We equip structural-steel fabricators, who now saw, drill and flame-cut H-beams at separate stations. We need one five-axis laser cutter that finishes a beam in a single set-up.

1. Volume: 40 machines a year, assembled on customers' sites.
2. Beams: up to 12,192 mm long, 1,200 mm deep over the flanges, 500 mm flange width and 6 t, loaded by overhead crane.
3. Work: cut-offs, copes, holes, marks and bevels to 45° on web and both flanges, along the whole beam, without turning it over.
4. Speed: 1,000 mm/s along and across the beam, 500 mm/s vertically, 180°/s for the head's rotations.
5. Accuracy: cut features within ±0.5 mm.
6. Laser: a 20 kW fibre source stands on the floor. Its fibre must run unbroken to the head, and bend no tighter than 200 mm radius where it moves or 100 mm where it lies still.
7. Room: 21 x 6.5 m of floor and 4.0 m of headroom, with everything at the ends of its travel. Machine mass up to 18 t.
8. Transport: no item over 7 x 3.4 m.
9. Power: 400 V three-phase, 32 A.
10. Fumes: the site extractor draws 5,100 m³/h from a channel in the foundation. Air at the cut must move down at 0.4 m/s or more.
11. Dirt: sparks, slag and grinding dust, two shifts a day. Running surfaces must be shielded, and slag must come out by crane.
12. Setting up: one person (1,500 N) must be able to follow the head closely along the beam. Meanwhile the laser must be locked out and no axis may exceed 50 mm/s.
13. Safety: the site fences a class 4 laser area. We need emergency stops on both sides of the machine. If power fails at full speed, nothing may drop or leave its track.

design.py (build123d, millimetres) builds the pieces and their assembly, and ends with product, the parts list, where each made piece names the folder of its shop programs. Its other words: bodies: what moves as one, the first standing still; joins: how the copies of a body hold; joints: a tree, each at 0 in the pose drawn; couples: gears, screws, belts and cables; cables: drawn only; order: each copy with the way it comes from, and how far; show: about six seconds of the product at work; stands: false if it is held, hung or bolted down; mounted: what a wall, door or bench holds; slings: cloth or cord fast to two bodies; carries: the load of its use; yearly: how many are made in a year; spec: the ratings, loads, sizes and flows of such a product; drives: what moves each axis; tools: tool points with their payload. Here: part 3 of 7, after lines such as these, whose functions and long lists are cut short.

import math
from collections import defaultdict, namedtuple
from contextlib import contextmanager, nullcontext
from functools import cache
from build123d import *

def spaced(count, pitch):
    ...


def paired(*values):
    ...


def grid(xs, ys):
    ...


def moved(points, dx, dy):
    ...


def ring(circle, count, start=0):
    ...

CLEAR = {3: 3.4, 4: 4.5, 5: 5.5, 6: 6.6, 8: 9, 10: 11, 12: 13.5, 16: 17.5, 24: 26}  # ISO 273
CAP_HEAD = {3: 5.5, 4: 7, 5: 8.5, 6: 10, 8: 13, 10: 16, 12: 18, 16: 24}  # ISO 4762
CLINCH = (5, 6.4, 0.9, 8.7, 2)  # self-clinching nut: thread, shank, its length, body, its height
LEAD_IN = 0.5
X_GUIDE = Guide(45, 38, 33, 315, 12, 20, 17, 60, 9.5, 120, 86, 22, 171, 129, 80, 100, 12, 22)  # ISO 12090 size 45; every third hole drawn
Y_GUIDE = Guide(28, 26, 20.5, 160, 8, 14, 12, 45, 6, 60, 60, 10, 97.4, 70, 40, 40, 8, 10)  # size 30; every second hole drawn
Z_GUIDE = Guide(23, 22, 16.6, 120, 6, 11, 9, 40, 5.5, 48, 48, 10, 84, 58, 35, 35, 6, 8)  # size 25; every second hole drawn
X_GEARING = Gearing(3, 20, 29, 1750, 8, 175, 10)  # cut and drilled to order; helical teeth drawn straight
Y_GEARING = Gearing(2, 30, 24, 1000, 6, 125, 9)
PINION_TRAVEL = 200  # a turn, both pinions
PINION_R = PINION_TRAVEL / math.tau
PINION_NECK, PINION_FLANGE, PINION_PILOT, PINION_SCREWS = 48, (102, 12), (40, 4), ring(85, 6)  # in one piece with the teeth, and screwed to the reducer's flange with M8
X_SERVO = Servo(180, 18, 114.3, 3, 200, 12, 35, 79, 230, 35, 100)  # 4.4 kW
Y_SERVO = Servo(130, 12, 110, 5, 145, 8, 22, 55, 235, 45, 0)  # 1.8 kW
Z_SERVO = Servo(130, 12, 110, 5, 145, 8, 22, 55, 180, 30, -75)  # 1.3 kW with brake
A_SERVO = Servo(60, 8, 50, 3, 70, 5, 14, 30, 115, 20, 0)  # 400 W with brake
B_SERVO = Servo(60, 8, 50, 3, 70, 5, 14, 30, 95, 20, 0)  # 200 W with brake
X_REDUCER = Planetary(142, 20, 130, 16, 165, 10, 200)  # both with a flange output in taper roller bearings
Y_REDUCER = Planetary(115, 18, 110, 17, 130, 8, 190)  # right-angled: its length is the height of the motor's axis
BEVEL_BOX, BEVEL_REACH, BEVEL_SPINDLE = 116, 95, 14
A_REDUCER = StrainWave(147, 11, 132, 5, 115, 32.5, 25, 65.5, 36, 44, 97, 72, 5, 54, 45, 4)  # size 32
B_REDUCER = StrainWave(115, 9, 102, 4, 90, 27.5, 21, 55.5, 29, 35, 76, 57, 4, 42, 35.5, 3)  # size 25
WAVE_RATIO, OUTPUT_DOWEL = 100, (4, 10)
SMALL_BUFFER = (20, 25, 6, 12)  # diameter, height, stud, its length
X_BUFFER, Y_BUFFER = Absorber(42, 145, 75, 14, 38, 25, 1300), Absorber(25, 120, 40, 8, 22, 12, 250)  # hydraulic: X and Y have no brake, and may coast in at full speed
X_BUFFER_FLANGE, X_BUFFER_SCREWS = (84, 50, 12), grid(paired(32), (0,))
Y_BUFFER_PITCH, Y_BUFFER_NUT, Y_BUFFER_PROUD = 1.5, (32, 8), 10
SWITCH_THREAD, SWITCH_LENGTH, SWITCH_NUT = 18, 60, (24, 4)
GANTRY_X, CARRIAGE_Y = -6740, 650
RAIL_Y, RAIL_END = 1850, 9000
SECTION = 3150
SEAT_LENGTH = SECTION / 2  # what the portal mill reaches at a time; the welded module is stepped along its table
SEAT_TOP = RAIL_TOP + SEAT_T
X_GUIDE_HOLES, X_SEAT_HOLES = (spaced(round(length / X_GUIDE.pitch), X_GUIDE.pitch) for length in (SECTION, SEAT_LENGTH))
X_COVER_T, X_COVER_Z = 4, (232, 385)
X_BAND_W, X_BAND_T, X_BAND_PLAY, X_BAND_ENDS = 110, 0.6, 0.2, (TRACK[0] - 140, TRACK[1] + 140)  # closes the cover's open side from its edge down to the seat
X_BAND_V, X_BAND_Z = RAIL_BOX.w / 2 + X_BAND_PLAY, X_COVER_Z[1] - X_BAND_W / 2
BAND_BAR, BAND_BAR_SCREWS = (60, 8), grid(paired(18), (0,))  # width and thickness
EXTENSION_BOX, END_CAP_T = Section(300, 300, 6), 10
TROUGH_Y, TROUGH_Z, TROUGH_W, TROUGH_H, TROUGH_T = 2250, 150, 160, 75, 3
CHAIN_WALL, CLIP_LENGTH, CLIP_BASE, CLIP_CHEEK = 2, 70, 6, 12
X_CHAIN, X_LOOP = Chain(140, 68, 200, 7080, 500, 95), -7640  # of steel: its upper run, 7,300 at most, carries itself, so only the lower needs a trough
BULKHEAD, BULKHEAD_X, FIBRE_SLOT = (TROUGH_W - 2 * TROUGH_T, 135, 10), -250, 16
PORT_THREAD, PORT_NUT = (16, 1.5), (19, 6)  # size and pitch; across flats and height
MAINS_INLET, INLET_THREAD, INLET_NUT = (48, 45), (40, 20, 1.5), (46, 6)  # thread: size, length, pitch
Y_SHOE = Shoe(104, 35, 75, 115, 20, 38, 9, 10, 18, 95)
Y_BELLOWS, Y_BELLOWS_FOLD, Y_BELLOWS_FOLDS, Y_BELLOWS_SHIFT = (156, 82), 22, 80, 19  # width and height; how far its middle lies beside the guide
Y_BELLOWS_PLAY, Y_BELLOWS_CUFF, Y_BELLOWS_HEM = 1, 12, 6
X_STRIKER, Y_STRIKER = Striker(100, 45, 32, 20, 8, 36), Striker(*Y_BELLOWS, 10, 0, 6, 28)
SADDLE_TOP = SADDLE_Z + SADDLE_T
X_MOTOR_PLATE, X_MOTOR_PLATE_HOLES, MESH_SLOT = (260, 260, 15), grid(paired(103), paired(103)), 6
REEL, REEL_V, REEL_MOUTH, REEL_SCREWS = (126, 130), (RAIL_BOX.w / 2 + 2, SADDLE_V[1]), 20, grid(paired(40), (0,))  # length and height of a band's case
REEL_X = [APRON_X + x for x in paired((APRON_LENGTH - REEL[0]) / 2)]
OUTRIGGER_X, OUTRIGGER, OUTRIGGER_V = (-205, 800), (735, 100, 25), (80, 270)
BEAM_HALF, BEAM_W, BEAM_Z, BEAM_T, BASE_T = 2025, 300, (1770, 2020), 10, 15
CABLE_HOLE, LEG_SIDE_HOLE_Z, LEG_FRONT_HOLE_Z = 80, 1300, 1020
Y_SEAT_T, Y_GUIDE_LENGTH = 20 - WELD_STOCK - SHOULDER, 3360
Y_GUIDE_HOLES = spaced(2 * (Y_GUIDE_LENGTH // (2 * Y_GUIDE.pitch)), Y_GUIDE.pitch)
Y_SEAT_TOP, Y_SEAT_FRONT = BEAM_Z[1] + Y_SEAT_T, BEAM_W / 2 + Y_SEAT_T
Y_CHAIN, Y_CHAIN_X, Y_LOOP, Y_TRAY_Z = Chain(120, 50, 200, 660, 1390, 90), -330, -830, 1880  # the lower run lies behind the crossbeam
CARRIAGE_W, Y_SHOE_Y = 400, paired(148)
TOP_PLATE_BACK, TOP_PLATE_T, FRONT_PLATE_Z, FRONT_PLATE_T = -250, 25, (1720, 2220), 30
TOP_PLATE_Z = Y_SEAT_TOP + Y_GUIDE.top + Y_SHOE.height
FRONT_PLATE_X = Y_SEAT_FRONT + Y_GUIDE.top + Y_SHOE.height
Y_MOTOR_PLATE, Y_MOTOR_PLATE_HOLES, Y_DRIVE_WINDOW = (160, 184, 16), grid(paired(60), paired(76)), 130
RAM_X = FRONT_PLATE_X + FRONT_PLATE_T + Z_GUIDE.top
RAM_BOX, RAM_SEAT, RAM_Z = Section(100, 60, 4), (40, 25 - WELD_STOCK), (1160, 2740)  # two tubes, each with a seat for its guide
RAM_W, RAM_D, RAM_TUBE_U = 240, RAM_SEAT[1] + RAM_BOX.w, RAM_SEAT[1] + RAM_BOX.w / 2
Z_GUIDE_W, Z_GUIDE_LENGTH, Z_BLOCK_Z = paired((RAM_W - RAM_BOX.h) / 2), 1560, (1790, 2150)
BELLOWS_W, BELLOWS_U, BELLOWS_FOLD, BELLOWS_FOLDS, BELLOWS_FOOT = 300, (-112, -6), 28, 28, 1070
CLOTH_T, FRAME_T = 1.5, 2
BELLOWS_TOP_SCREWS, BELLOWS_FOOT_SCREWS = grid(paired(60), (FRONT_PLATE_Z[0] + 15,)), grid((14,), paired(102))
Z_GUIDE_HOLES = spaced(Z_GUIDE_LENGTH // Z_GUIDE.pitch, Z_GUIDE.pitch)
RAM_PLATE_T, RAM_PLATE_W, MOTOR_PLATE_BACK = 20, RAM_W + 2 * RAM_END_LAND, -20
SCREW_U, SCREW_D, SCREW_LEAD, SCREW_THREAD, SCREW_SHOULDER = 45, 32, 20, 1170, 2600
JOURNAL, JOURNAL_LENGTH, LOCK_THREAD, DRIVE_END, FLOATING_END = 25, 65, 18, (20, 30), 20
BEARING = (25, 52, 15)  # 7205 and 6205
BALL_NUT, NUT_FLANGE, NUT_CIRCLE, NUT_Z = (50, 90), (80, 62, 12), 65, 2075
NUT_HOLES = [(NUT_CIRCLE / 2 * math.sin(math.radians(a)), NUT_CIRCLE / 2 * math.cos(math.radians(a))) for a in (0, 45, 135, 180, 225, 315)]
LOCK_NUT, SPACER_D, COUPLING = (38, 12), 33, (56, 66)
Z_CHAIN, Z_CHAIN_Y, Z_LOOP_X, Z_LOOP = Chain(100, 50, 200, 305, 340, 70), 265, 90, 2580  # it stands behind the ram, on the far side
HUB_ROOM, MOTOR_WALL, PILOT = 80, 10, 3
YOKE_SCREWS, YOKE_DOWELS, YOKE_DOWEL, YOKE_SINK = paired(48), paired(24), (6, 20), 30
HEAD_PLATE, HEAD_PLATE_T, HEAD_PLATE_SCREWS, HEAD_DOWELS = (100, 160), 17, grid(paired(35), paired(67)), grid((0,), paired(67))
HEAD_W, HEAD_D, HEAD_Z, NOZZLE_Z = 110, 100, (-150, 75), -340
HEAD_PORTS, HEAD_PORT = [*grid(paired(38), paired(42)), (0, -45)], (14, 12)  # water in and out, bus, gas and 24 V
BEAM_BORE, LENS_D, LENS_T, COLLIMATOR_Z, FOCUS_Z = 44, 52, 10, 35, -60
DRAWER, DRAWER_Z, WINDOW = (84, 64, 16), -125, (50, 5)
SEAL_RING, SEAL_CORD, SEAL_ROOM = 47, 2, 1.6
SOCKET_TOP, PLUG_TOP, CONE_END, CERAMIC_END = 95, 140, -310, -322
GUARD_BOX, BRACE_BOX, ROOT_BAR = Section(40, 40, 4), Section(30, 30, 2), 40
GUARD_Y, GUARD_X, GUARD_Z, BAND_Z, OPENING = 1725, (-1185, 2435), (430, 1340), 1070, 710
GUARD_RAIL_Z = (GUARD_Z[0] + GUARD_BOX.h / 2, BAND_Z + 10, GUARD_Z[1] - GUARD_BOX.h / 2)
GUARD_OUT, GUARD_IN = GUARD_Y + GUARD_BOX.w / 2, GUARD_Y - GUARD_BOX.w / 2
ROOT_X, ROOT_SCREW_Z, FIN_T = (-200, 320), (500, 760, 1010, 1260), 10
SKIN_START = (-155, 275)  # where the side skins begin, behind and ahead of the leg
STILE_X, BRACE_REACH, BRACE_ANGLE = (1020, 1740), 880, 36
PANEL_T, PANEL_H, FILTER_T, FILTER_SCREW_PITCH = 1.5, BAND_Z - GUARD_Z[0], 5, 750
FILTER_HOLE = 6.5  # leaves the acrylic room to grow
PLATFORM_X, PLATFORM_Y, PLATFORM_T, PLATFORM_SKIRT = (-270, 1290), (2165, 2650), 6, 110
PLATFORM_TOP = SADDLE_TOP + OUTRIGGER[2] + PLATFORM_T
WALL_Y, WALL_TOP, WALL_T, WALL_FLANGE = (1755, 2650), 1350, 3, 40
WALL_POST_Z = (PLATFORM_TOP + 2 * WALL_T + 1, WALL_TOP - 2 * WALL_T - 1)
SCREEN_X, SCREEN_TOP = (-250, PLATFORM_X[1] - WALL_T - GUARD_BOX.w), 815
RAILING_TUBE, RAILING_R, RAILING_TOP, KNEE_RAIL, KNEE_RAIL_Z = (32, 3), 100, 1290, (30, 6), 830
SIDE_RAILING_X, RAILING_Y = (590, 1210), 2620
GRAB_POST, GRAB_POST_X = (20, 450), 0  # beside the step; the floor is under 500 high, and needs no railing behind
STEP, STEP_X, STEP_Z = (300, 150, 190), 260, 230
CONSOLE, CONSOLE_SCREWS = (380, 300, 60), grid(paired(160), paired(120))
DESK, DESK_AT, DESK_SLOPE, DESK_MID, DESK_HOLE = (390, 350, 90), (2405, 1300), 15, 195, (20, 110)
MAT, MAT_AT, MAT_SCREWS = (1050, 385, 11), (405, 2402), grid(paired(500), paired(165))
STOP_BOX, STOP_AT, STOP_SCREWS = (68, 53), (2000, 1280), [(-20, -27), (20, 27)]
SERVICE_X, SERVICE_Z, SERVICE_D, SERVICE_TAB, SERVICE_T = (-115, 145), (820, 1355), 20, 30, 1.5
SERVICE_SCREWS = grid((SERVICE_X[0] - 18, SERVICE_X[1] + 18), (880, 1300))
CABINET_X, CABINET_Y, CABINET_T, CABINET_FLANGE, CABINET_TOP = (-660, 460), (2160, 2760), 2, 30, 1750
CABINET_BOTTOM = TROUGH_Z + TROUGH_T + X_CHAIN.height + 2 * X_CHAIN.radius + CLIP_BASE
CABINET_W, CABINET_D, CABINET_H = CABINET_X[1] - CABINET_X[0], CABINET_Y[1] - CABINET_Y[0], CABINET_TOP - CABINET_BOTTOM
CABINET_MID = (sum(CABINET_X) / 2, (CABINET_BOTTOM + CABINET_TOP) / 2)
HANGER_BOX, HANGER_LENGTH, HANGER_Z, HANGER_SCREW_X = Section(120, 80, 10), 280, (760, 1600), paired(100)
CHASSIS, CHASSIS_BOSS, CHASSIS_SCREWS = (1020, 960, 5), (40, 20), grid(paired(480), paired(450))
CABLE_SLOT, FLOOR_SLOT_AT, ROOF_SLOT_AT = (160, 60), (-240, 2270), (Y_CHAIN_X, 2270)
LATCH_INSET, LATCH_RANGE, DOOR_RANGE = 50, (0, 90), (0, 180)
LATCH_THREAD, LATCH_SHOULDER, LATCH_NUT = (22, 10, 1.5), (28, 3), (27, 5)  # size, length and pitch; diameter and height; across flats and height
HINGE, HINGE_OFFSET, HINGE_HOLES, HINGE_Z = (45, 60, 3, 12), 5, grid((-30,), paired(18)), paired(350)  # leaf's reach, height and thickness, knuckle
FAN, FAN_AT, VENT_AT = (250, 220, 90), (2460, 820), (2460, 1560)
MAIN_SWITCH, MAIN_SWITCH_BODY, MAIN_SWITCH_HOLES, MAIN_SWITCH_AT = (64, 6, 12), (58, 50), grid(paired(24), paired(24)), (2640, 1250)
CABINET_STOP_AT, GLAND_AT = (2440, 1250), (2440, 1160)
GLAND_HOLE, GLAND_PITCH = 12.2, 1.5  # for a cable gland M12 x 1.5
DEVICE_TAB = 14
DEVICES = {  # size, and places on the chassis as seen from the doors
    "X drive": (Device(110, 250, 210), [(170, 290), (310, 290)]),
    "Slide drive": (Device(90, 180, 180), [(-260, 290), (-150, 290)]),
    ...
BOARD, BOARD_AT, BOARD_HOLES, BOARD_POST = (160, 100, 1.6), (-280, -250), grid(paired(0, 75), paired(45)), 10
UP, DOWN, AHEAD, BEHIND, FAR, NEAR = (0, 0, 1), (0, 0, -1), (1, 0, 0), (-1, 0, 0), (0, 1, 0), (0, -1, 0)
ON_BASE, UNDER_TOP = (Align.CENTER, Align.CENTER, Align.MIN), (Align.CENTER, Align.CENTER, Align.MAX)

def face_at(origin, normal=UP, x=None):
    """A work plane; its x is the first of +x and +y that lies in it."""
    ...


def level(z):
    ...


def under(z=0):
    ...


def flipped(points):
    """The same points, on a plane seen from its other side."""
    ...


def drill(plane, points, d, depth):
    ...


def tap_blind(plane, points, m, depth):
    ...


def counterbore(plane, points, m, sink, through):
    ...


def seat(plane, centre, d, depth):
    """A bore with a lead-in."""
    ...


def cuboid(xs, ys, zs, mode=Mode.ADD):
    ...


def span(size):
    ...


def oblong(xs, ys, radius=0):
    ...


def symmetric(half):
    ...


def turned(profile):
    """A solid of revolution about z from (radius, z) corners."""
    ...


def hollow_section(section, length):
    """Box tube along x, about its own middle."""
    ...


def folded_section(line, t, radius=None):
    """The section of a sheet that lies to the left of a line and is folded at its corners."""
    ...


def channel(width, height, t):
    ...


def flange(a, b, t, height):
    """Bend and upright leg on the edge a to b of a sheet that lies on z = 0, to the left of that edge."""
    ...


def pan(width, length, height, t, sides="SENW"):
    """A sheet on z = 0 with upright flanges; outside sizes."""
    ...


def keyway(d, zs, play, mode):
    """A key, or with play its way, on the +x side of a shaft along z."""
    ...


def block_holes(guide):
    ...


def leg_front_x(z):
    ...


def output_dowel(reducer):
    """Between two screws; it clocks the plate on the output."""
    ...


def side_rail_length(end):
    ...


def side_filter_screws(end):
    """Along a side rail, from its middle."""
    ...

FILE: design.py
def end_filter_screws():
    return paired(*[GUARD_IN / 2 + y for y in spaced(3, FILTER_SCREW_PITCH)])


def guard_rail(length, screws):
    with BuildPart() as rail:
        add(hollow_section(GUARD_BOX, length))
        drill(face_at((0, -GUARD_BOX.w / 2, 0), NEAR), grid(screws, [0]), 4, GUARD_BOX.wall)
    return rail.part


@cache
def make_rear_side_rail():
    return guard_rail(side_rail_length(0), side_filter_screws(0))


@cache
def make_front_side_rail():
    return guard_rail(side_rail_length(1), side_filter_screws(1))


@cache
def make_guard_cross_rail():
    return guard_rail(2 * GUARD_IN, end_filter_screws())


@cache
def make_guard_sill():
    return hollow_section(GUARD_BOX, GUARD_IN - OPENING - GUARD_BOX.w)


@cache
def make_guard_post():
    return hollow_section(GUARD_BOX, GUARD_Z[1] - GUARD_Z[0])


@cache
def make_guard_jamb():
    return hollow_section(GUARD_BOX, GUARD_RAIL_Z[1] - GUARD_RAIL_Z[0])


@cache
def make_guard_stile():
    return hollow_section(GUARD_BOX, GUARD_RAIL_Z[1] - GUARD_RAIL_Z[0] - GUARD_BOX.h)


@cache
def make_guard_root():
    """Solid, because half the guard hangs on its screws."""
    with BuildPart() as post:
        Box(GUARD_Z[1] - GUARD_Z[0], ROOT_BAR, ROOT_BAR)
        tap_blind(level(ROOT_BAR / 2), [(z - sum(GUARD_Z) / 2, 0) for z in ROOT_SCREW_Z], 10, 18)
    return post.part


def brace_length():
    return BRACE_REACH / math.cos(math.radians(BRACE_ANGLE))


@cache
def make_guard_brace():
    length, w, slope = brace_length(), BRACE_BOX.w, math.tan(math.radians(BRACE_ANGLE))
    with BuildPart() as brace:
        add(hollow_section(BRACE_BOX, length + 4 * w))
        with BuildSketch():
            Polygon((-length / 2 - w / slope, -w), (length / 2 + w * slope, -w), (length / 2 - w * slope, w), (w / slope - length / 2, w), align=None)
        extrude(amount=w, both=True, mode=Mode.INTERSECT)
    return brace.part


def guard_panel(end):
    """White corner skin, folded round the post, whose outer corner is the origin."""
    side, across = abs(GUARD_X[end] - SKIN_START[end]) + GUARD_BOX.w / 2, GUARD_OUT - OPENING
    with BuildPart() as panel:
        with BuildSketch():
            add(folded_section([(PANEL_T, -across), (PANEL_T, PANEL_T), (-side, PANEL_T)], PANEL_T))
        extrude(amount=PANEL_H)
    return panel.part


@cache
def make_rear_panel():
    return guard_panel(0)


@cache
def make_front_panel():
    return guard_panel(1)


def filter_pane(xs, screws):
    with BuildPart() as pane:
        extrude(oblong(xs, (BAND_Z + 1, GUARD_Z[1])), amount=FILTER_T)
        drill(level(FILTER_T), grid(screws, GUARD_RAIL_Z[1:]), FILTER_HOLE, FILTER_T)
    return pane.part


def side_filter(end):
    middle, corner = (GUARD_X[end] + ROOT_X[end]) / 2, GUARD_X[end] + math.copysign(GUARD_BOX.w / 2 + FILTER_T, GUARD_X[end])
    start = leg_front_x(BAND_Z) + 5 if end else SKIN_START[0]
    return filter_pane(sorted((start - middle, corner - middle)), side_filter_screws(end))


@cache
def make_rear_filter():
    return side_filter(0)


@cache
def make_front_filter():
    return side_filter(1)


@cache
def make_end_filter():
    return filter_pane((1, GUARD_OUT - 1), [y for y in end_filter_screws() if y > 0])


# ================================================================ platform and service hood
@cache
def make_outrigger():
    length, width, t = OUTRIGGER
    tip = PLATFORM_Y[1] - RAIL_Y - 15
    with BuildPart() as bar:
        cuboid(span(width), (tip - length, tip), (0, t))
        drill(level(t), grid([0], OUTRIGGER_V), CLEAR[16], t)
    return bar.part


@cache
def make_platform_floor():
    with BuildPart() as floor:
        add(pan(PLATFORM_X[1] - PLATFORM_X[0], PLATFORM_Y[1] - PLATFORM_Y[0], PLATFORM_SKIRT, PLATFORM_T, "ENW"))
        drill(level(PLATFORM_T), moved(MAT_SCREWS, MAT_AT[0] - sum(PLATFORM_X) / 2, MAT_AT[1] - sum(PLATFORM_Y) / 2), 6, PLATFORM_T)
    return floor.part


def on_wall(points, centre):
    """Points about (y outward, z), on the wall as the operator sees it."""
    return moved(points, centre[0] - sum(WALL_Y) / 2, centre[1] - (PLATFORM_TOP + WALL_TOP) / 2)


@cache
def make_platform_wall():
    with BuildPart() as wall:
        add(pan(WALL_Y[1] - WALL_Y[0], WALL_TOP - PLATFORM_TOP, WALL_FLANGE, WALL_T))
        drill(level(WALL_T), on_wall(STOP_SCREWS, STOP_AT), CLEAR[5], WALL_T)
    return wall.part


@cache
def make_console_desk():
    """Its face lies on z = 0, and its cheeks are cut to stand against the wall."""
    (width, length, height), fold = DESK, 2 * WALL_T
    with BuildPart() as desk:
        with BuildSketch(Plane.XZ):
            add(channel(width, height, WALL_T))
        extrude(amount=length)
        with BuildSketch(Plane.YZ):
            Polygon((0, fold), (0, height), ((fold - height) * math.tan(math.radians(DESK_SLOPE)), height), align=None)
            Polygon((-length, 25), (-70, height), (-length, height), align=None)
        extrude(amount=width, both=True, mode=Mode.SUBTRACT)
        drill(level(WALL_T), moved(CONSOLE_SCREWS, 0, -DESK_MID), CLEAR[5], WALL_T)
        drill(level(WALL_T), [(0, -DESK_HOLE[1])], DESK_HOLE[0], WALL_T)
    return desk.part


@cache
def make_wall_post():
    """Ties the wall to the screen, which braces it against a leaning operator."""
    return hollow_section(GUARD_BOX, WALL_POST_Z[1] - WALL_POST_Z[0])


@cache
def make_saddle_screen():
    return pan(SCREEN_X[1] - SCREEN_X[0], SCREEN_TOP - PLATFORM_TOP, WALL_FLANGE, WALL_T)


def railing_height():
    return RAILING_TOP - PLATFORM_TOP


def hoop(tube, radius, height, width):
    d, wall = tube
    with BuildPart() as bent:
        with BuildLine() as path:
            FilletPolyline((0, 0, 0), (0, 0, height), (width, 0, height), (width, 0, 0), radius=radius)
        with BuildSketch():
            Circle(d / 2)
            Circle(d / 2 - wall, mode=Mode.SUBTRACT)
        sweep(path=path.wire())
    return bent.part


@cache
def make_side_railing():
    return hoop(RAILING_TUBE, RAILING_R, railing_height(), SIDE_RAILING_X[1] - SIDE_RAILING_X[0])


@cache
def make_side_knee_rail():
    with BuildPart() as bar:
        Box(SIDE_RAILING_X[1] - SIDE_RAILING_X[0] - RAILING_TUBE[0], KNEE_RAIL[1], KNEE_RAIL[0])
    return bar.part


@cache
def make_grab_post():
    d, height = GRAB_POST
    with BuildPart() as bar:
        Cylinder(d / 2, height, align=ON_BASE)
    return bar.part


@cache
def make_step():
    width, depth, height = STEP
    with BuildPart() as step:
        with BuildSketch(Plane.XZ):
            add(channel(width, height, PLATFORM_T))
        extrude(amount=depth)
        with BuildSketch(Plane.YZ):
            Polygon((-40, height), (-depth, height), (-depth, 40), align=None)
        extrude(amount=width, both=True, mode=Mode.SUBTRACT)
    return step.part

@cache
def make_service_hood():
    """A flat panel on the near leg, over its cable hole and oil line. Its face lies on z = 0; x as on the gantry and y up."""
    (left, right), (bottom, top), t, d = SERVICE_X, SERVICE_Z, SERVICE_T, SERVICE_D
    with BuildPart() as hood:
        with BuildSketch(Plane.XZ.offset(-bottom)):
            add(folded_section([(left - SERVICE_TAB, d - t), (left, d - t), (left, 0), (right, 0), (right, d - t), (right + SERVICE_TAB, d - t)], t))
        extrude(amount=bottom - top)
        add(flange((right - 4 * t, top), (left + 4 * t, top), t, d - 2))
        drill(level(d), SERVICE_SCREWS, CLEAR[5] + 1, t)
    return hood.part


# ================================================================ drive cabinet
def cabinet_clip_holes():
    return moved(clip_holes(X_CHAIN), X_LOOP + X_CHAIN.moving_run - CLIP_LENGTH / 2 - 10 - GANTRY_X, TROUGH_Y)


def fan_holes():
    return grid(span(FAN[0] - 14), span(FAN[0] - 14))


@cache
def make_cabinet_hanger():
    with BuildPart() as hanger:
        add(hollow_section(HANGER_BOX, HANGER_LENGTH))
        drill(face_at((0, HANGER_BOX.w / 2, 0), FAR), grid(HANGER_SCREW_X, [0]), 10, HANGER_BOX.wall)
    return hanger.part


@cache
def make_cabinet_shell():
    (left, right), depth, t = CABINET_X, CABINET_D - CABINET_T, CABINET_T
    back, side = face_at((0, 0, 0), NEAR), face_at((left, -CABINET_Y[0], 0), BEHIND)
    hinge_holes = [(CABINET_D + HINGE_OFFSET + y, CABINET_MID[1] + z + dz) for z in HINGE_Z for y, dz in HINGE_HOLES]
    with BuildPart() as shell:
        with BuildSketch(level(CABINET_BOTTOM)):
            add(folded_section([(left, depth), (left, 0), (right, 0), (right, depth)], t))
        extrude(amount=CABINET_H)
        drill(back, grid(HANGER_SCREW_X, HANGER_Z), CLEAR[10], t)
        drill(back, [(0, LEG_SIDE_HOLE_Z)], CABLE_HOLE, t)
        for at in (FAN_AT, VENT_AT):
            drill(side, flipped([at]), FAN[1] + 1, t)
            drill(side, flipped(moved(fan_holes(), *at)), CLINCH[1], t)
        drill(face_at((right, 0, 0), AHEAD), hinge_holes, CLINCH[1], CABINET_W)
        drill(side, flipped([MAIN_SWITCH_AT]), MAIN_SWITCH[2], t)
        drill(side, flipped(moved(MAIN_SWITCH_HOLES, *MAIN_SWITCH_AT)), CLEAR[4], t)
        drill(side, flipped(moved(flipped(STOP_SCREWS), *CABINET_STOP_AT)), CLEAR[5], t)
        drill(side, flipped([GLAND_AT]), GLAND_HOLE, t)
    return shell.part


def cabinet_lid(sign, slot, holes):
    """Floor (sign 1) or roof (sign -1, which is fitted turned over about y); gantry x and y are given."""
    t, depth = CABINET_T, CABINET_D - 2 * CABINET_T
    local = lambda points: [(sign * (x - CABINET_MID[0]), y - sum(CABINET_Y) / 2) for x, y in points]
    with BuildPart() as lid:
        add(pan(CABINET_W - 2 * t, depth, CABINET_FLANGE, t))
        with BuildSketch():
            with Locations(*local([slot])):
                SlotOverall(*CABLE_SLOT)
        extrude(amount=t, mode=Mode.SUBTRACT)
        if holes:
            drill(level(t), local(holes), CLEAR[6], t)
    return lid.part


@cache
def make_cabinet_floor():
    return cabinet_lid(1, FLOOR_SLOT_AT, cabinet_clip_holes())


@cache
def make_cabinet_roof():
    return cabinet_lid(-1, ROOF_SLOT_AT, [])


def latch_holes():
    return grid([LATCH_INSET - CABINET_W / 4], paired(CABINET_H / 2 - LATCH_INSET))


def door_hinge_holes():
    return [p for z in HINGE_Z for p in moved(HINGE_HOLES, CABINET_W / 4 + HINGE_OFFSET, z)]


@cache
def make_cabinet_door():
    """Hinged at its outer edge and shut by two quarter-turn latches, which take a key. The fan's filtered air leaks outward at its joints."""
    t, half, rib = CABINET_T, CABINET_W / 4 - 7, CABINET_H / 2 - CABINET_FLANGE - 10
    with BuildPart() as door:
        cuboid((-half - 6, half + 6), span(CABINET_H), (0, t))
        for sign in (-1, 1):
            cuboid((sign * (half - 3), sign * (half + 6)), span(2 * rib + 8), (0, t), Mode.SUBTRACT)
            cuboid((sign * (half - 4), sign * half), span(2 * rib), (0, t))
            add(flange((sign * half, -sign * rib), (sign * half, sign * rib), t, 20))
        drill(level(t), latch_holes(), LATCH_THREAD[0] + 0.5, t)
        drill(level(t), door_hinge_holes(), CLINCH[1], t)
    return door.part


@cache
def make_chassis_boss():
    d, length = CHASSIS_BOSS
    with BuildPart() as boss:
        Cylinder(d / 2, length, align=ON_BASE)
        Hole(4)
    return boss.part


@cache
def make_chassis_spacer():
    d, length = CHASSIS_BOSS
    with BuildPart() as spacer:
        Cylinder(d / 2, length, align=ON_BASE)
        Hole(CLEAR[10] / 2)
    return spacer.part


def chassis_cable_hole():
    return CABINET_MID[0], LEG_SIDE_HOLE_Z - CABINET_MID[1]


def chassis_hanger_holes():
    return moved(grid(HANGER_SCREW_X, HANGER_Z), CABINET_MID[0], -CABINET_MID[1])


@cache
def make_chassis():
    width, height, t = CHASSIS
    with BuildPart() as plate:
        with BuildSketch():
            RectangleRounded(width, height, 10)
        extrude(amount=t)
        drill(level(t), CHASSIS_SCREWS, CLEAR[8], t)
        drill(level(t), chassis_hanger_holes(), CLEAR[10], t)
        drill(level(t), [chassis_cable_hole()], CABLE_HOLE, t)
        drill(level(t), [p for size, places in DEVICES.values() for place in places for p in moved(device_holes(size), *place)], 5, t)
        drill(level(t), moved(BOARD_HOLES, *BOARD_AT), 3, t)
    return plate.part


@cache
def make_io_board():
    with BuildPart() as board:
        Box(*BOARD, align=ON_BASE)
        drill(level(BOARD[2]), BOARD_HOLES, 3.2, BOARD[2])
    return board.part


# ================================================================ bought: guides, racks and drives
def guide_profile(size, length, play):
    w, n, h = size.width / 2 + play, size.waist / 2 + play, size.height
    with BuildPart() as bar:
        with BuildSketch(Plane.YZ):
            Polygon(*symmetric([(w, -play), (w, 0.45 * h), (n, 0.58 * h), (n, 0.68 * h), (w, 0.8 * h), (w, 0.95 * h + play), (w - 0.05 * h, h + play)]), align=None)
        extrude(amount=length / 2, both=True)
    return bar.part


def guide_rail(size, length, holes):
    with BuildPart() as rail:
        add(guide_profile(size, length, 0))
        drill(level(size.height), grid(holes, [0]), CLEAR[size.screw], size.height)
        drill(level(size.height), grid(holes, [0]), size.head, size.sink)
    return rail.part


def guide_block(size):
    with BuildPart() as block:
        cuboid(span(size.steel), span(size.body), (size.gap, size.top))
        cuboid(span(size.steel), span(size.flange_w), (size.top - size.flange, size.top))
        cuboid(span(size.length), span(size.body - 2), (size.gap, size.top - 2))  # end caps with wipers
        add(guide_profile(size, size.length, 0.15), mode=Mode.SUBTRACT)
        drill(level(size.top), block_holes(size), size.thread, size.deep)
    return block.part


@cache
def make_x_guide():
    return guide_rail(X_GUIDE, SECTION, X_GUIDE_HOLES)


@cache
def make_x_end_guide():
    """Half a length, which puts the guides' joints midway between those of the rail."""
    return guide_rail(X_GUIDE, SEAT_LENGTH, X_SEAT_HOLES)


@cache
def make_y_guide():
    return guide_rail(Y_GUIDE, Y_GUIDE_LENGTH, Y_GUIDE_HOLES)


@cache
def make_z_guide():
    return guide_rail(Z_GUIDE, Z_GUIDE_LENGTH, Z_GUIDE_HOLES)


@cache
def make_x_block():
    return guide_block(X_GUIDE)


@cache
def make_y_block():
    return guide_block(Y_GUIDE)


@cache
def make_z_block():
    return guide_block(Z_GUIDE)


def rack_holes(size, length):
    return spaced(round(length / size.screw_pitch), size.screw_pitch)


def rack(size):
    """Its back lies on y = 0 and its teeth point to +y."""
    pitch, slope = PINION_TRAVEL / size.teeth, math.tan(math.radians(20))
    tip, root, root_y = pitch / 4 - size.module * slope, pitch / 4 + 1.25 * size.module * slope, size.side - 2.25 * size.module
    teeth = [p for x in spaced(round(size.length / pitch), pitch) for p in ((x - root, root_y), (x - tip, size.side), (x + tip, size.side), (x + root, root_y))]
    half, top, holes = size.length / 2, level(size.side), grid(rack_holes(size, size.length), [size.back])
    with BuildPart() as bar:
        with BuildSketch():
            Polygon((-half, root_y), (-half, 0), (half, 0), (half, root_y), *reversed(teeth), align=None)
        extrude(amount=size.side)
        counterbore(top, holes, size.screw, size.screw + 1, size.side)
    return bar.part


def pinion(size, length):
    """Its flange's face lies on z = 0, and its teeth begin at this length below, with one on +x."""
    base, involute = PINION_R * math.cos(math.radians(20)), lambda a: math.tan(a) - a
    half = lambda r: (PINION_TRAVEL / size.teeth / 4 - 0.1) / PINION_R + involute(math.radians(20)) - involute(math.acos(min(base / r, 1)))
    radii = [PINION_R + k * size.module for k in (-1.25, -0.6, 0, 0.5, 1)]
    tooth = [(r, -half(r)) for r in radii] + [(r, half(r)) for r in reversed(radii)]
    with BuildPart() as gear:
        with BuildSketch(level(-length)):
            Polygon(*[(r * math.cos(a + k * math.tau / size.teeth), r * math.sin(a + k * math.tau / size.teeth)) for k in range(size.teeth) for r, a in tooth], align=None)
        extrude(amount=1 - size.side)
        Cylinder(PINION_NECK / 2, length, align=UNDER_TOP)
        Cylinder(PINION_FLANGE[0] / 2, PINION_FLANGE[1], align=UNDER_TOP)
        Cylinder(PINION_PILOT[0] / 2, PINION_PILOT[1], align=ON_BASE)
        chamfer(gear.edges().group_by(Axis.Z)[-1], LEAD_IN)
        drill(level(0), PINION_SCREWS, CLEAR[8], PINION_FLANGE[1])
    return gear.part


@cache
def make_x_rack():
    return rack(X_GEARING)


@cache
def make_y_rack():
    return rack(Y_GEARING)


@cache
def make_x_pinion():
    return pinion(X_GEARING, x_pinion_reach() - output_face(X_REDUCER))


@cache
def make_y_pinion():
    return pinion(Y_GEARING, y_pinion_reach() - output_face(Y_REDUCER))


def servo_socket(size):
    """The end of the motor's socket, which points toward -x."""
    return -0.68 * size.flange, 0, size.length - 0.16 * size.flange


def servo_case(size):
    """The flange's face lies on z = 0; winding, brake and encoder are under the skin."""
    w, corner = size.flange, size.circle / 2 - CAP_HEAD[size.screw] / 2 - 1.5
    with BuildPart() as case:
        with BuildSketch():
            RectangleRounded(w, w, w / 16)
        extrude(amount=size.plate)
        with BuildSketch():
            Rectangle(w - 2, w - 2)
            Rectangle(2 * corner, 2 * corner, rotation=45, mode=Mode.INTERSECT)
        extrude(amount=size.length)
        Cylinder(0.4 * w, size.length + size.cap, align=ON_BASE)  # encoder cap
        chamfer(case.edges().group_by(Axis.Z)[-1], w / 30)
        Cylinder(size.spigot / 2, size.rise, align=UNDER_TOP)
        with Locations(face_at(servo_socket(size), BEHIND)):
            Cylinder(0.11 * w, 0.3 * w, align=UNDER_TOP)
        if size.plug:
            with Locations(face_at(servo_socket(size), UP if size.plug > 0 else DOWN)), Locations((0, 0, abs(size.plug))):
                Cylinder(0.12 * w, abs(size.plug) + 0.12 * w, align=UNDER_TOP)
        drill(level(size.plate), ring(size.circle, 4, 45), CLEAR[size.screw], size.plate)
        add(servo_core(size, 0.05, 0.5), mode=Mode.SUBTRACT)
    return case.part


def servo_core(size, play, gap):
    shaft, magnets, start, end = size.shaft / 2 + play, 0.26 * size.flange + gap, 0.2 * size.length - play, 0.7 * size.length + play
    return turned([(0, -size.reach), (shaft - LEAD_IN, -size.reach), (shaft, LEAD_IN - size.reach), (shaft, start), (magnets, start), (magnets, end), (shaft, end), (shaft, size.length + gap), (0, size.length + gap)])


def servo_rotor(size):
    with BuildPart() as rotor:
        add(servo_core(size, 0, 0))
        keyway(size.shaft, (2 - size.reach, -0.35 * size.reach), 0, Mode.ADD)
    return rotor.part


def motor_face(size):
    """Where a reducer takes its motor: on top, or on the side of its bevel stage."""
    return Plane((0, BEVEL_REACH, size.length), AHEAD, FAR) if size is Y_REDUCER else level(size.length)


def input_length(size):
    return BEVEL_REACH - BEVEL_SPINDLE / 2 - 1 if size is Y_REDUCER else 0.75 * size.length


def planetary_housing(size, servo):
    """The mounting flange's face lies on z = 0."""
    face = motor_face(size)
    with BuildPart() as housing:
        with BuildSketch():
            RectangleRounded(size.flange, size.flange, size.flange / 16)
        extrude(amount=size.plate)
        Cylinder(size.spigot / 2, size.length, align=ON_BASE)
        Cylinder(size.spigot / 2, size.nose, align=UNDER_TOP)
        chamfer(housing.edges().group_by(Axis.Z)[0], 1)
        if size is Y_REDUCER:
            with Locations((0, 0, size.length)):
                Box(BEVEL_BOX, BEVEL_BOX, BEVEL_BOX)
        with BuildSketch(face):
            RectangleRounded(servo.flange, servo.flange, servo.flange / 16)
        extrude(amount=-0.25 * size.length)
        seat(face, (0, 0), servo.spigot + 0.04, servo.rise + 1)
        drill(face, ring(servo.circle, 4, 45), servo.screw, 2 * servo.screw)
        drill(level(size.plate), ring(size.circle, 4, 45), size.screw, size.plate)
        add(planet_carrier(size, 0.05), mode=Mode.SUBTRACT)
        with Locations(face):
            add(sun_shaft(size, servo, 0.05), mode=Mode.SUBTRACT)
    return housing.part


def output_face(size):
    return size.nose + 1


def planet_carrier(size, play):
    face, rim, waist, carrier = -output_face(size), PINION_FLANGE[0] / 2 + play, 0.25 * size.spigot + play, 0.36 * size.spigot + play
    back, low, high = face + 20 + play, 0.15 * size.length - play, 0.4 * size.length + play
    spindle, top = BEVEL_SPINDLE / 2 + play, size.length + BEVEL_SPINDLE + play
    end = [(spindle, high), (spindle, top), (0, top)] if size is Y_REDUCER else [(0, high)]
    return turned([(0, face), (rim, face), (rim, back), (waist, back), (waist, low), (carrier, low), (carrier, high), *end])


def sun_shaft(size, servo, play):
    """The motor's flange lies on z = 0."""
    sun, hub, low = 7 + play, 0.9 * servo.shaft + play, -servo.reach - 8 - play
    end, top = -input_length(size), -servo.rise - 4 + 80 * play
    return turned([(0, end), (sun, end), (sun, low), (hub + 5, low), (hub + 5, low + 12 + 2 * play), (hub, low + 12 + 2 * play), (hub, top), (0, top)])


def planetary_output(size):
    """Planet carrier with the output flange; the planets and bevel gears are left out."""
    face = under(-output_face(size))
    with BuildPart() as carrier:
        add(planet_carrier(size, 0))
        if size is not Y_REDUCER:
            drill(level(0.4 * size.length), [(0, 0)], 15, 0.15 * size.length + 1)
        seat(face, (0, 0), PINION_PILOT[0] + 0.02, PINION_PILOT[1] + 1)
        drill(face, PINION_SCREWS, 8, 16)
    return carrier.part


def planetary_input(size, servo):
    with BuildPart() as sun:
        add(sun_shaft(size, servo, 0))
        drill(level(0), [(0, 0)], servo.shaft, servo.reach + 1)
        keyway(servo.shaft, (-servo.reach, 0), 1, Mode.SUBTRACT)
    return sun.part


def x_pinion_reach():
    return SADDLE_TOP + X_MOTOR_PLATE[2] - SEAT_TOP - X_GEARING.side


def y_pinion_reach():
    return TOP_PLATE_Z + TOP_PLATE_T + Y_MOTOR_PLATE[2] - Y_SEAT_TOP - Y_GEARING.side


def wave_input_end(size):
    return size.face + 1 - size.length


def wave_cores(size, play):
    """Cross-roller race of the output, and wave generator of the input."""
    shaft, race, cam = size.shaft / 2, size.output / 2 + 4 + play, 0.36 * size.body + play
    low, high = 8 - size.depth - play, -8 + play
    return turned([(shaft, 4 - play), (race, 4 - play), (race, 9 + play), (shaft, 9 + play)]), turned([(shaft, low), (cam, low), (cam, high), (shaft, high)])


def wave_housing(size):
    """The flange's seat lies on z = 0 and the output looks up."""
    with BuildPart() as housing:
        with Locations((0, 0, -size.depth)):
            Cylinder(size.body / 2, size.depth + size.face - PILOT - 1, align=ON_BASE)
        chamfer(housing.edges().filter_by(GeomType.CIRCLE), 0.8)
        Cylinder(size.flange / 2, size.plate, align=ON_BASE)
        drill(level(size.plate), ring(size.circle, 12), CLEAR[size.screw], size.plate)
        drill(level(size.face), [(0, 0)], size.output + 0.2, size.face - 2.2)
        add(wave_cores(size, 0.1), mode=Mode.SUBTRACT)
        Hole(size.shaft / 2 + 0.1)
    return housing.part


def wave_output(size):
    with BuildPart() as disc:
        with Locations((0, 0, 2.3)):
            Cylinder(size.output / 2, size.face - 2.3, align=ON_BASE)
        chamfer(disc.edges().filter_by(GeomType.CIRCLE), LEAD_IN)
        add(wave_cores(size, 0)[0])
        drill(level(size.face), ring(size.out_circle, 12), size.out_screw, 2 * size.out_screw)
        drill(level(size.face), output_dowel(size), OUTPUT_DOWEL[0], OUTPUT_DOWEL[1] / 2 + 1)
        Hole(size.shaft / 2 + 0.45)
    return disc.part


def wave_input(size):
    low = wave_input_end(size)
    with BuildPart() as shaft:
        with Locations((0, 0, low)):
            Cylinder(size.shaft / 2, size.length, align=ON_BASE)
            Cylinder(size.end / 2, -size.depth - 0.2 - low, align=ON_BASE)
        add(wave_cores(size, 0)[1])
        drill(under(low), ring(size.end_circle, 6), size.end_screw, 1.5 * size.end_screw)
        Hole(size.bore / 2)
    return shaft.part


@cache
def make_x_motor():
    return servo_case(X_SERVO)


@cache
def make_x_rotor():
    return servo_rotor(X_SERVO)


@cache
def make_y_motor():
    return servo_case(Y_SERVO)


@cache
def make_y_rotor():
    return servo_rotor(Y_SERVO)


@cache
def make_z_motor():
    return servo_case(Z_SERVO)


@cache
def make_z_rotor():
    return servo_rotor(Z_SERVO)


@cache
def make_a_motor():
    return servo_case(A_SERVO)


@cache
def make_a_rotor():
    return servo_rotor(A_SERVO)


@cache
def make_b_motor():
    return servo_case(B_SERVO)


@cache
def make_b_rotor():
    return servo_rotor(B_SERVO)


@cache
def make_x_reducer():
    return planetary_housing(X_REDUCER, X_SERVO)


@cache
def make_x_reducer_output():
    return planetary_output(X_REDUCER)


@cache
def make_x_reducer_input():
    return planetary_input(X_REDUCER, X_SERVO)


@cache
def make_y_reducer():
    return planetary_housing(Y_REDUCER, Y_SERVO)


@cache
def make_y_reducer_output():
    return planetary_output(Y_REDUCER)


@cache
def make_y_reducer_input():
    return planetary_input(Y_REDUCER, Y_SERVO)


@cache
def make_a_reducer():
    return wave_housing(A_REDUCER)


@cache
def make_a_reducer_output():
    return wave_output(A_REDUCER)


@cache
def make_a_reducer_input():
    return wave_input(A_REDUCER)


@cache
def make_b_reducer():
    return wave_housing(B_REDUCER)


@cache
def make_b_reducer_output():
    return wave_output(B_REDUCER)


@cache
def make_b_reducer_input():
    return wave_input(B_REDUCER)


@cache
def make_ball_screw():
    """The fixed bearing's shoulder lies on z = 0, the thread below it."""
    d, j, end, groove = SCREW_D / 2, JOURNAL / 2, DRIVE_END[0] / 2, -SCREW_THREAD - BEARING[2]
    top, bottom = JOURNAL_LENGTH + DRIVE_END[1], -SCREW_THREAD - FLOATING_END
    with BuildPart() as screw:
        add(turned([(0, bottom), (j, bottom), (j, groove - 1.3), (11.95, groove - 1.3), (11.95, groove), (j, groove), (j, -SCREW_THREAD), (d, -SCREW_THREAD),
                    (d, 0), (j, 0), (j, JOURNAL_LENGTH), (end, JOURNAL_LENGTH), (end, top), (0, top)]))
    return screw.part


@cache
def make_ball_nut():
    with BuildPart() as nut:
        Cylinder(NUT_FLANGE[0] / 2, NUT_FLANGE[2], align=ON_BASE)
        Box(NUT_FLANGE[1], NUT_FLANGE[0], NUT_FLANGE[2], align=ON_BASE, mode=Mode.INTERSECT)
        Cylinder(BALL_NUT[0] / 2, BALL_NUT[1] - NUT_FLANGE[2], align=UNDER_TOP)
        chamfer(nut.edges().group_by(Axis.Z)[0], 0.8)
        drill(level(NUT_FLANGE[2]), NUT_HOLES, CLEAR[8], NUT_FLANGE[2])
        Hole(SCREW_D / 2 + 0.2)
    return nut.part


def bearing_ring(outer):
    bore, outside, width = BEARING
    inside, rim = (33.8, outside) if outer else (bore, 33.6)
    with BuildPart() as race:
        Cylinder(rim / 2, width, align=ON_BASE)
        Hole(inside / 2)
        with BuildSketch(Plane.XZ):  # the balls, drawn as a ring in their groove
            with Locations(((bore + outside) / 4, width / 2)):
                Circle(4 + 0.05 * outer)
        revolve(axis=Axis.Z, mode=Mode.SUBTRACT if outer else Mode.ADD)
        if outer:  # the seals lie below the rings' faces
            drill(level(width), [(0, 0)], outside - 8, 1)
            drill(under(), [(0, 0)], outside - 8, 1)
    return race.part


@cache
def make_thrust_bearing_inner():
    return bearing_ring(False)


@cache
def make_thrust_bearing_outer():
    return bearing_ring(True)


@cache
def make_floating_bearing_inner():
    return bearing_ring(False)


@cache
def make_floating_bearing_outer():
    return bearing_ring(True)


@cache
def make_lock_nut():
    d, height = LOCK_NUT
    with BuildPart() as nut:
        Cylinder(d / 2, height, align=ON_BASE)
        with PolarLocations(d / 2, 4):
            Box(4, 5, height, align=ON_BASE, mode=Mode.SUBTRACT)
        Hole(JOURNAL / 2)
    return nut.part


@cache
def make_circlip():
    with BuildPart() as clip:
        Cylinder(15, 1.2, align=ON_BASE)
        Hole(11.95)
        cuboid((0, 16), span(3), (0, 1.2), Mode.SUBTRACT)
    return clip.part


@cache
def make_coupling():
    d, length = COUPLING
    with BuildPart() as coupling:
        Cylinder(d / 2, length, align=ON_BASE)
        with BuildSketch(Plane.XZ):  # bellows between the two clamp hubs
            with Locations(*grid([d / 2], [length / 2 + z for z in spaced(4, 5)])):
                Rectangle(10, 2.5)
        revolve(axis=Axis.Z, mode=Mode.SUBTRACT)
        drill(under(), [(0, 0)], DRIVE_END[0], length / 2)
        drill(level(length), [(0, 0)], Z_SERVO.shaft, length / 2)
        keyway(Z_SERVO.shaft, (length / 2, length), 1, Mode.SUBTRACT)
    return coupling.part


def pleated_block(inset):
    """The bellows' outside, or what lies inside its cloth."""
    (back, front), top = BELLOWS_U, FRONT_PLATE_Z[0] - FRAME_T
    step_z = (top - BELLOWS_FOOT - FRAME_T) / (2 * BELLOWS_FOLDS)
    folds = [(inset + BELLOWS_FOLD * (k % 2), top - k * step_z) for k in range(2 * BELLOWS_FOLDS + 1)]
    with BuildPart() as block:
        with BuildSketch(Plane.XZ):
            Polygon(*[(back + depth, z) for depth, z in folds], (front, folds[-1][1]), (front, top), align=None)
        extrude(amount=BELLOWS_W / 2, both=True)
        with BuildSketch(Plane.YZ):
            Polygon(*symmetric([(BELLOWS_W / 2 - depth, z) for depth, z in folds]), align=None)
        extrude(amount=back, mode=Mode.INTERSECT)
    return block.part


def bellows_end(depth, zs):
    """A flat U round the guides, whose back is so deep."""
    back, front = BELLOWS_U
    with BuildPart() as end:
        cuboid(BELLOWS_U, span(BELLOWS_W), zs)
        cuboid((back + depth, front), span(BELLOWS_W - 2 * BELLOWS_FOLD), zs, Mode.SUBTRACT)
    return end.part


@cache
def make_z_bellows():
    """Wraps the guides and the screw below the carriage; it shuts to 90 and opens to 1,200. Its last folds lie flat on the frames."""
    low, high = BELLOWS_FOOT + FRAME_T, FRONT_PLATE_Z[0] - FRAME_T
    with BuildPart() as bellows:
        add(pleated_block(0))
        add(pleated_block(CLOTH_T), mode=Mode.SUBTRACT)
        add([bellows_end(BELLOWS_FOLD, zs) for zs in ((low, low + CLOTH_T), (high - CLOTH_T, high))])
    return bellows.part


@cache
def make_z_bellows_top_frame():
    top, plate = FRONT_PLATE_Z[0], FRONT_PLATE_X - RAM_X
    with BuildPart() as frame:
        add(bellows_end(-BELLOWS_U[0] - Z_GUIDE.height - 5, (top - FRAME_T, top)))
        cuboid((plate - FRAME_T, plate), span(RAM_W - 60), (top, top + 25))
        drill(face_at((plate, 0, 0), AHEAD), BELLOWS_TOP_SCREWS, CLEAR[5], FRAME_T)
    return frame.part


@cache
def make_z_bellows_frame():
    foot, upright = RAM_Z[0] - RAM_PLATE_T, (-1 - FRAME_T, -1)
    with BuildPart() as frame:
        cuboid((BELLOWS_U[0], upright[1]), span(BELLOWS_W), (BELLOWS_FOOT, BELLOWS_FOOT + FRAME_T))
        cuboid(upright, span(RAM_W), (BELLOWS_FOOT, foot))
        for u, w in BELLOWS_FOOT_SCREWS:
            cuboid((upright[0], 2 * u), (w - u, w + u), (foot - FRAME_T, foot))
        drill(level(foot), BELLOWS_FOOT_SCREWS, CLEAR[5], FRAME_T)
    return frame.part


def y_bellows_section(inset):
    """A U over guide and rack; the crossbeam's face lies on y = 0."""
    width, height = Y_BELLOWS
    return oblong(span(width - 2 * inset), (Y_BELLOWS_PLAY, height - inset))


def y_pleats(length, inset):
    """The outside of a Y bellows along z, or what lies inside its cloth."""
    (width, height), step_z = Y_BELLOWS, (length - 2 * Y_BELLOWS_CUFF) / (2 * Y_BELLOWS_FOLDS)
    folds = [(inset, 0), *[(inset + Y_BELLOWS_FOLD * (k % 2), Y_BELLOWS_CUFF + k * step_z) for k in range(2 * Y_BELLOWS_FOLDS + 1)], (inset, length)]
    with BuildPart() as block:
        with BuildSketch(Plane.XZ):
            Polygon(*symmetric([(width / 2 - depth, z) for depth, z in folds]), align=None)
        extrude(amount=-height)
        with BuildSketch(Plane.YZ):
            Polygon((Y_BELLOWS_PLAY, 0), *[(height - depth, z) for depth, z in folds], (Y_BELLOWS_PLAY, length), align=None)
        extrude(amount=width, both=True, mode=Mode.INTERSECT)
    return block.part


def y_bellows_start():
    return Y_SHOE_Y[1] + Y_SHOE.length / 2 + Y_STRIKER.t


def y_bellows(side):
    """From the carriage to the crossbeam's end plate; it shuts to 300 and opens to 3,300."""
    length = BEAM_HALF - side * CARRIAGE_Y - y_bellows_start()
    with BuildPart() as bellows:
        add(y_pleats(length, 0))
        add(y_pleats(length, CLOTH_T), mode=Mode.SUBTRACT)
        for z in (0, length - CLOTH_T):  # hems for the hook-and-loop tape
            with BuildSketch(level(z)):
                add(y_bellows_section(0))
                add(y_bellows_section(Y_BELLOWS_HEM), mode=Mode.SUBTRACT)
            extrude(amount=CLOTH_T)
    return bellows.part


@cache
def make_far_y_bellows():
    return y_bellows(1)


@cache
def make_near_y_bellows():
    return y_bellows(-1)


def x_band(end):
    """What is drawn out of its case, along x; its magnetic edges cling to cover and seat. The rest, to 14,600, is wound on the spring drum."""
    length = abs(X_BAND_ENDS[end] - GANTRY_X - REEL_X[end]) + BAND_BAR[0] / 2
    with BuildPart() as band:
        cuboid((0, length), (0, X_BAND_T), span(X_BAND_W))
        cuboid((0, X_BAND_T), (0, REEL_MOUTH), span(X_BAND_W))
    return band.part


@cache
def make_rear_x_band():
    return x_band(0)


@cache
def make_front_x_band():
    return x_band(1)


@cache
def make_band_reel():
    """The case of a band's spring drum; the band lies on y = 0."""
    (length, height), (inner, outer) = REEL, (v - X_BAND_V for v in REEL_V)
    with BuildPart() as case:
        with BuildSketch():
            add(oblong(span(length), (inner, outer), 6))
        extrude(amount=height / 2, both=True)
        cuboid((0, X_BAND_T), (inner, REEL_MOUTH), span(X_BAND_W + 2), Mode.SUBTRACT)
        drill(face_at((0, outer, 0), FAR), REEL_SCREWS, 6, 12)
    return case.part


def band_bar_z():
    return X_COVER_Z[1] - EXTENSION_BOX.h / 2


@cache
def make_band_bar():
    """The band's end piece; the rail extension's side lies on y = 0."""
    (width, t), top = BAND_BAR, X_COVER_Z[1] - band_bar_z()
    with BuildPart() as bar:
        cuboid(span(width), (0, t), (-20, top))
        cuboid(span(width), (0, X_BAND_PLAY + X_BAND_T), (top - X_BAND_W - 1, top), Mode.SUBTRACT)
        drill(face_at((0, t, 0), FAR), BAND_BAR_SCREWS, CLEAR[6], t)
    return bar.part


def buffer(size):
    d, height, stud, length = size
    with BuildPart() as pad:
        Cylinder(d / 2, height, align=ON_BASE)
        fillet(pad.edges().group_by(Axis.Z)[-1], d / 10)
        Cylinder(stud / 2, length, align=UNDER_TOP)
    return pad.part


def absorber_tube(size, top):
    with BuildPart() as tube:
        with Locations((0, 0, top)):
            Cylinder(size.d / 2, size.length, align=UNDER_TOP)
        chamfer(tube.edges().group_by(Axis.Z)[0], 1)
        drill(level(top), [(0, 0)], size.rod, size.stroke + size.nose)
    return tube.part


def absorber_rod(size):
    """Run out; the tube's mouth lies on z = 0."""
    rod, button, tip = size.rod / 2, size.button / 2, size.stroke + size.nose
    return turned([(0, -size.nose), (rod, -size.nose), (rod, size.stroke), (button, size.stroke), (button, tip), (0, tip)])


@cache
def make_x_buffer():
    """Its flange bears on z = 0; the tube lies in the rail's extension."""
    width, height, t = X_BUFFER_FLANGE
    with BuildPart() as body:
        with BuildSketch():
            RectangleRounded(width, height, 4)
            Circle(X_BUFFER.d / 2, mode=Mode.SUBTRACT)
        extrude(amount=t)
        add(absorber_tube(X_BUFFER, t))
        drill(level(t), X_BUFFER_SCREWS, CLEAR[8], t)
    return body.part


@cache
def make_x_buffer_rod():
    return absorber_rod(X_BUFFER)


@cache
def make_y_buffer():
    return absorber_tube(Y_BUFFER, 0)


@cache
def make_y_buffer_rod():
    return absorber_rod(Y_BUFFER)


@cache
def make_y_buffer_nut():
    return hexagon_nut(Y_BUFFER.d, *Y_BUFFER_NUT)


@cache
def make_small_buffer():
    return buffer(SMALL_BUFFER)


@cache
def make_limit_switch():
    """Its sensing face lies on z = 0."""
    with BuildPart() as switch:
        Cylinder(SWITCH_THREAD / 2, SWITCH_LENGTH, align=ON_BASE)
        with Locations((0, 0, SWITCH_LENGTH)):
            Cylinder(7, 12, align=ON_BASE)  # M12 plug
    return switch.part


@cache
def make_switch_nut():
    return hexagon_nut(SWITCH_THREAD, *SWITCH_NUT)


# ================================================================ bought: cable chains
def anchor_holes(size):
    return grid([size.fixed_run - 35], span(size.width - 50))


def clip_holes(size):
    return grid([0], span(size.width + CLIP_CHEEK))


def chain_side(size, wall):
    outer, inner = size.radius + size.height / 2 - wall, size.radius - size.height / 2 + wall
    with BuildSketch() as side:
        Circle(outer)
        Circle(inner, mode=Mode.SUBTRACT)
        Rectangle(outer, 2 * outer, align=(Align.MAX, Align.CENTER), mode=Mode.INTERSECT)
        add([oblong((0, size.fixed_run), (-outer, -inner)), oblong((0, size.moving_run), (inner, outer))])
    return side.sketch

def cable_chain(size):
    """The loop's centre is the origin; the fixed run lies below it. The links are drawn as one."""
    outer, inner, gap = size.radius + size.height / 2, size.radius - size.height / 2, size.width - 30
    with BuildPart() as chain:
        with BuildSketch(Plane.XZ):
            add(chain_side(size, 0))
        extrude(amount=size.width / 2, both=True)
        with BuildSketch(Plane.XZ):
            add(chain_side(size, CHAIN_WALL))
        extrude(amount=size.width / 2 - CHAIN_WALL, both=True, mode=Mode.SUBTRACT)
        for run, z in ((size.fixed_run, -inner - CHAIN_WALL), (size.moving_run - CLIP_LENGTH - 20, outer - CHAIN_WALL)):  # openings between the cross bars
            with Locations(*[(run - 35 - k * size.link, 0, z) for k in range(int(run // size.link))]):
                Box(0.45 * size.link, gap, CHAIN_WALL, align=ON_BASE, mode=Mode.SUBTRACT)
        drill(level(CHAIN_WALL - outer), anchor_holes(size), CLEAR[6], CHAIN_WALL)
    return chain.part


def chain_clip(size):
    """End bracket that snaps over the last link, whose face lies on z = 0."""
    with BuildPart() as clip:
        cuboid(span(CLIP_LENGTH), span(size.width + 2 * CLIP_CHEEK), (-0.7 * size.height, CLIP_BASE))
        cuboid(span(CLIP_LENGTH), span(size.width), (-size.height, 0), Mode.SUBTRACT)
        drill(level(CLIP_BASE), clip_holes(size), 6, 16)
    return clip.part


@cache
def make_x_chain():
    return cable_chain(X_CHAIN)


@cache
def make_y_chain():
    return cable_chain(Y_CHAIN)


@cache
def make_z_chain():
    return cable_chain(Z_CHAIN)


@cache
def make_x_chain_clip():
    return chain_clip(X_CHAIN)


@cache
def make_y_chain_clip():
    return chain_clip(Y_CHAIN)


@cache
def make_z_chain_clip():
    return chain_clip(Z_CHAIN)


@cache
def make_mains_inlet():
    d, length = MAINS_INLET
    with BuildPart() as inlet:
        Cylinder(d / 2, length, align=ON_BASE)
        Cylinder(INLET_THREAD[0] / 2, INLET_THREAD[1], align=UNDER_TOP)
        drill(level(length), [(0, 0)], d - 8, length / 2)
        with Locations((0, 0, length / 2)), PolarLocations(d / 5, 5):  # three phases, neutral and earth
            Cylinder(2, length / 3, align=ON_BASE)
    return inlet.part


@cache
def make_inlet_nut():
    return hexagon_nut(INLET_THREAD[0], *INLET_NUT)


def bulkhead_fitting(mouth, bore):
    """Its hexagon bears on z = 0."""
    with BuildPart() as fitting:
        extrude(hexagon(PORT_NUT[0]), amount=PORT_NUT[1])
        Cylinder(PORT_THREAD[0] / 2, 2 * BULKHEAD[2], align=UNDER_TOP)
        Cylinder(mouth / 2, PORT_NUT[1] + 16, align=ON_BASE)
        drill(level(PORT_NUT[1] + 16), [(0, 0)], mouth - 4, 12)
        if bore:
            Hole(bore / 2)
    return fitting.part


@cache
def make_hose_coupling():
    return bulkhead_fitting(17, 7)


@cache
def make_signal_socket():
    return bulkhead_fitting(12, 0)


# ================================================================ bought: cutting head; the origin is where the beam crosses the B axis
@cache
def make_head_body():
    low, high = HEAD_Z
    with BuildPart() as body:
        cuboid(span(HEAD_D), span(HEAD_W), HEAD_Z)
        chamfer(body.edges().filter_by(Axis.Z), 6)
        with Locations((0, 0, high)):
            Cylinder(35, SOCKET_TOP - high, align=ON_BASE)  # fibre socket
        cuboid((HEAD_D / 2 - 1, HEAD_D / 2), span(60), (-10, 40), Mode.SUBTRACT)  # status display
        with Locations(level(high)), Locations(*HEAD_PORTS):
            Cylinder(HEAD_PORT[0] / 2, HEAD_PORT[1], align=ON_BASE)
        drill(level(SOCKET_TOP), [(0, 0)], 34, SOCKET_TOP - low)
        drill(level(high), [(0, 0)], BEAM_BORE, high - low)
        for z in (COLLIMATOR_Z, FOCUS_Z):
            drill(level(z + LENS_T / 2), [(0, 0)], LENS_D, LENS_T)
        cuboid((HEAD_D / 2 - DRAWER[0], HEAD_D / 2), span(DRAWER[1]), (DRAWER_Z, DRAWER_Z + DRAWER[2]), Mode.SUBTRACT)
        drill(face_at((0, HEAD_W / 2, 0), FAR), HEAD_PLATE_SCREWS, 6, 14)
        drill(face_at((0, HEAD_W / 2, 0), FAR), HEAD_DOWELS, YOKE_DOWEL[0], 12)
    return body.part


@cache
def make_head_lens():
    with BuildPart() as lens:
        Cylinder(LENS_D / 2, LENS_T)
    return lens.part


@cache
def make_window_drawer():
    with BuildPart() as drawer:
        cuboid((HEAD_D / 2 - DRAWER[0], HEAD_D / 2), span(DRAWER[1]), (0, DRAWER[2]))
        cuboid((HEAD_D / 2, HEAD_D / 2 + 5), span(DRAWER[1] + 16), (-5, DRAWER[2] + 5))  # door
        drill(level(DRAWER[2]), [(0, 0)], BEAM_BORE, DRAWER[2])
        drill(level(DRAWER[2]), [(0, 0)], WINDOW[0], WINDOW[1] + SEAL_ROOM)
    return drawer.part


@cache
def make_protective_window():
    with BuildPart() as window:
        Cylinder(WINDOW[0] / 2, WINDOW[1], align=UNDER_TOP)
    return window.part


@cache
def make_window_seal():
    with BuildPart() as seal:
        with Locations((0, 0, -WINDOW[1] - SEAL_ROOM / 2)):
            Torus(SEAL_RING / 2, SEAL_CORD / 2)
    return seal.part


@cache
def make_sensor_cone():
    top = HEAD_Z[0]
    return turned([(BEAM_BORE / 2, top), (6, CONE_END), (18, CONE_END), (34, top - 50), (34, top - 20), (40, top - 20), (40, top)])


@cache
def make_ceramic_ring():
    return turned([(6, CONE_END), (6, CERAMIC_END), (15, CERAMIC_END), (16, CONE_END)])


@cache
def make_nozzle():
    return turned([(6, CERAMIC_END), (1.5, NOZZLE_Z), (3.5, NOZZLE_Z), (14, CERAMIC_END - 6), (14, CERAMIC_END)])


@cache
def make_fibre_plug():
    return turned([(0, SOCKET_TOP - 40), (17, SOCKET_TOP - 40), (17, SOCKET_TOP), (22, SOCKET_TOP), (22, SOCKET_TOP + 20), (13, SOCKET_TOP + 25), (9, PLUG_TOP), (0, PLUG_TOP)])


# ================================================================ bought: electrics and services
def device_holes(size):
    return grid([0], span(size.h + DEVICE_TAB))
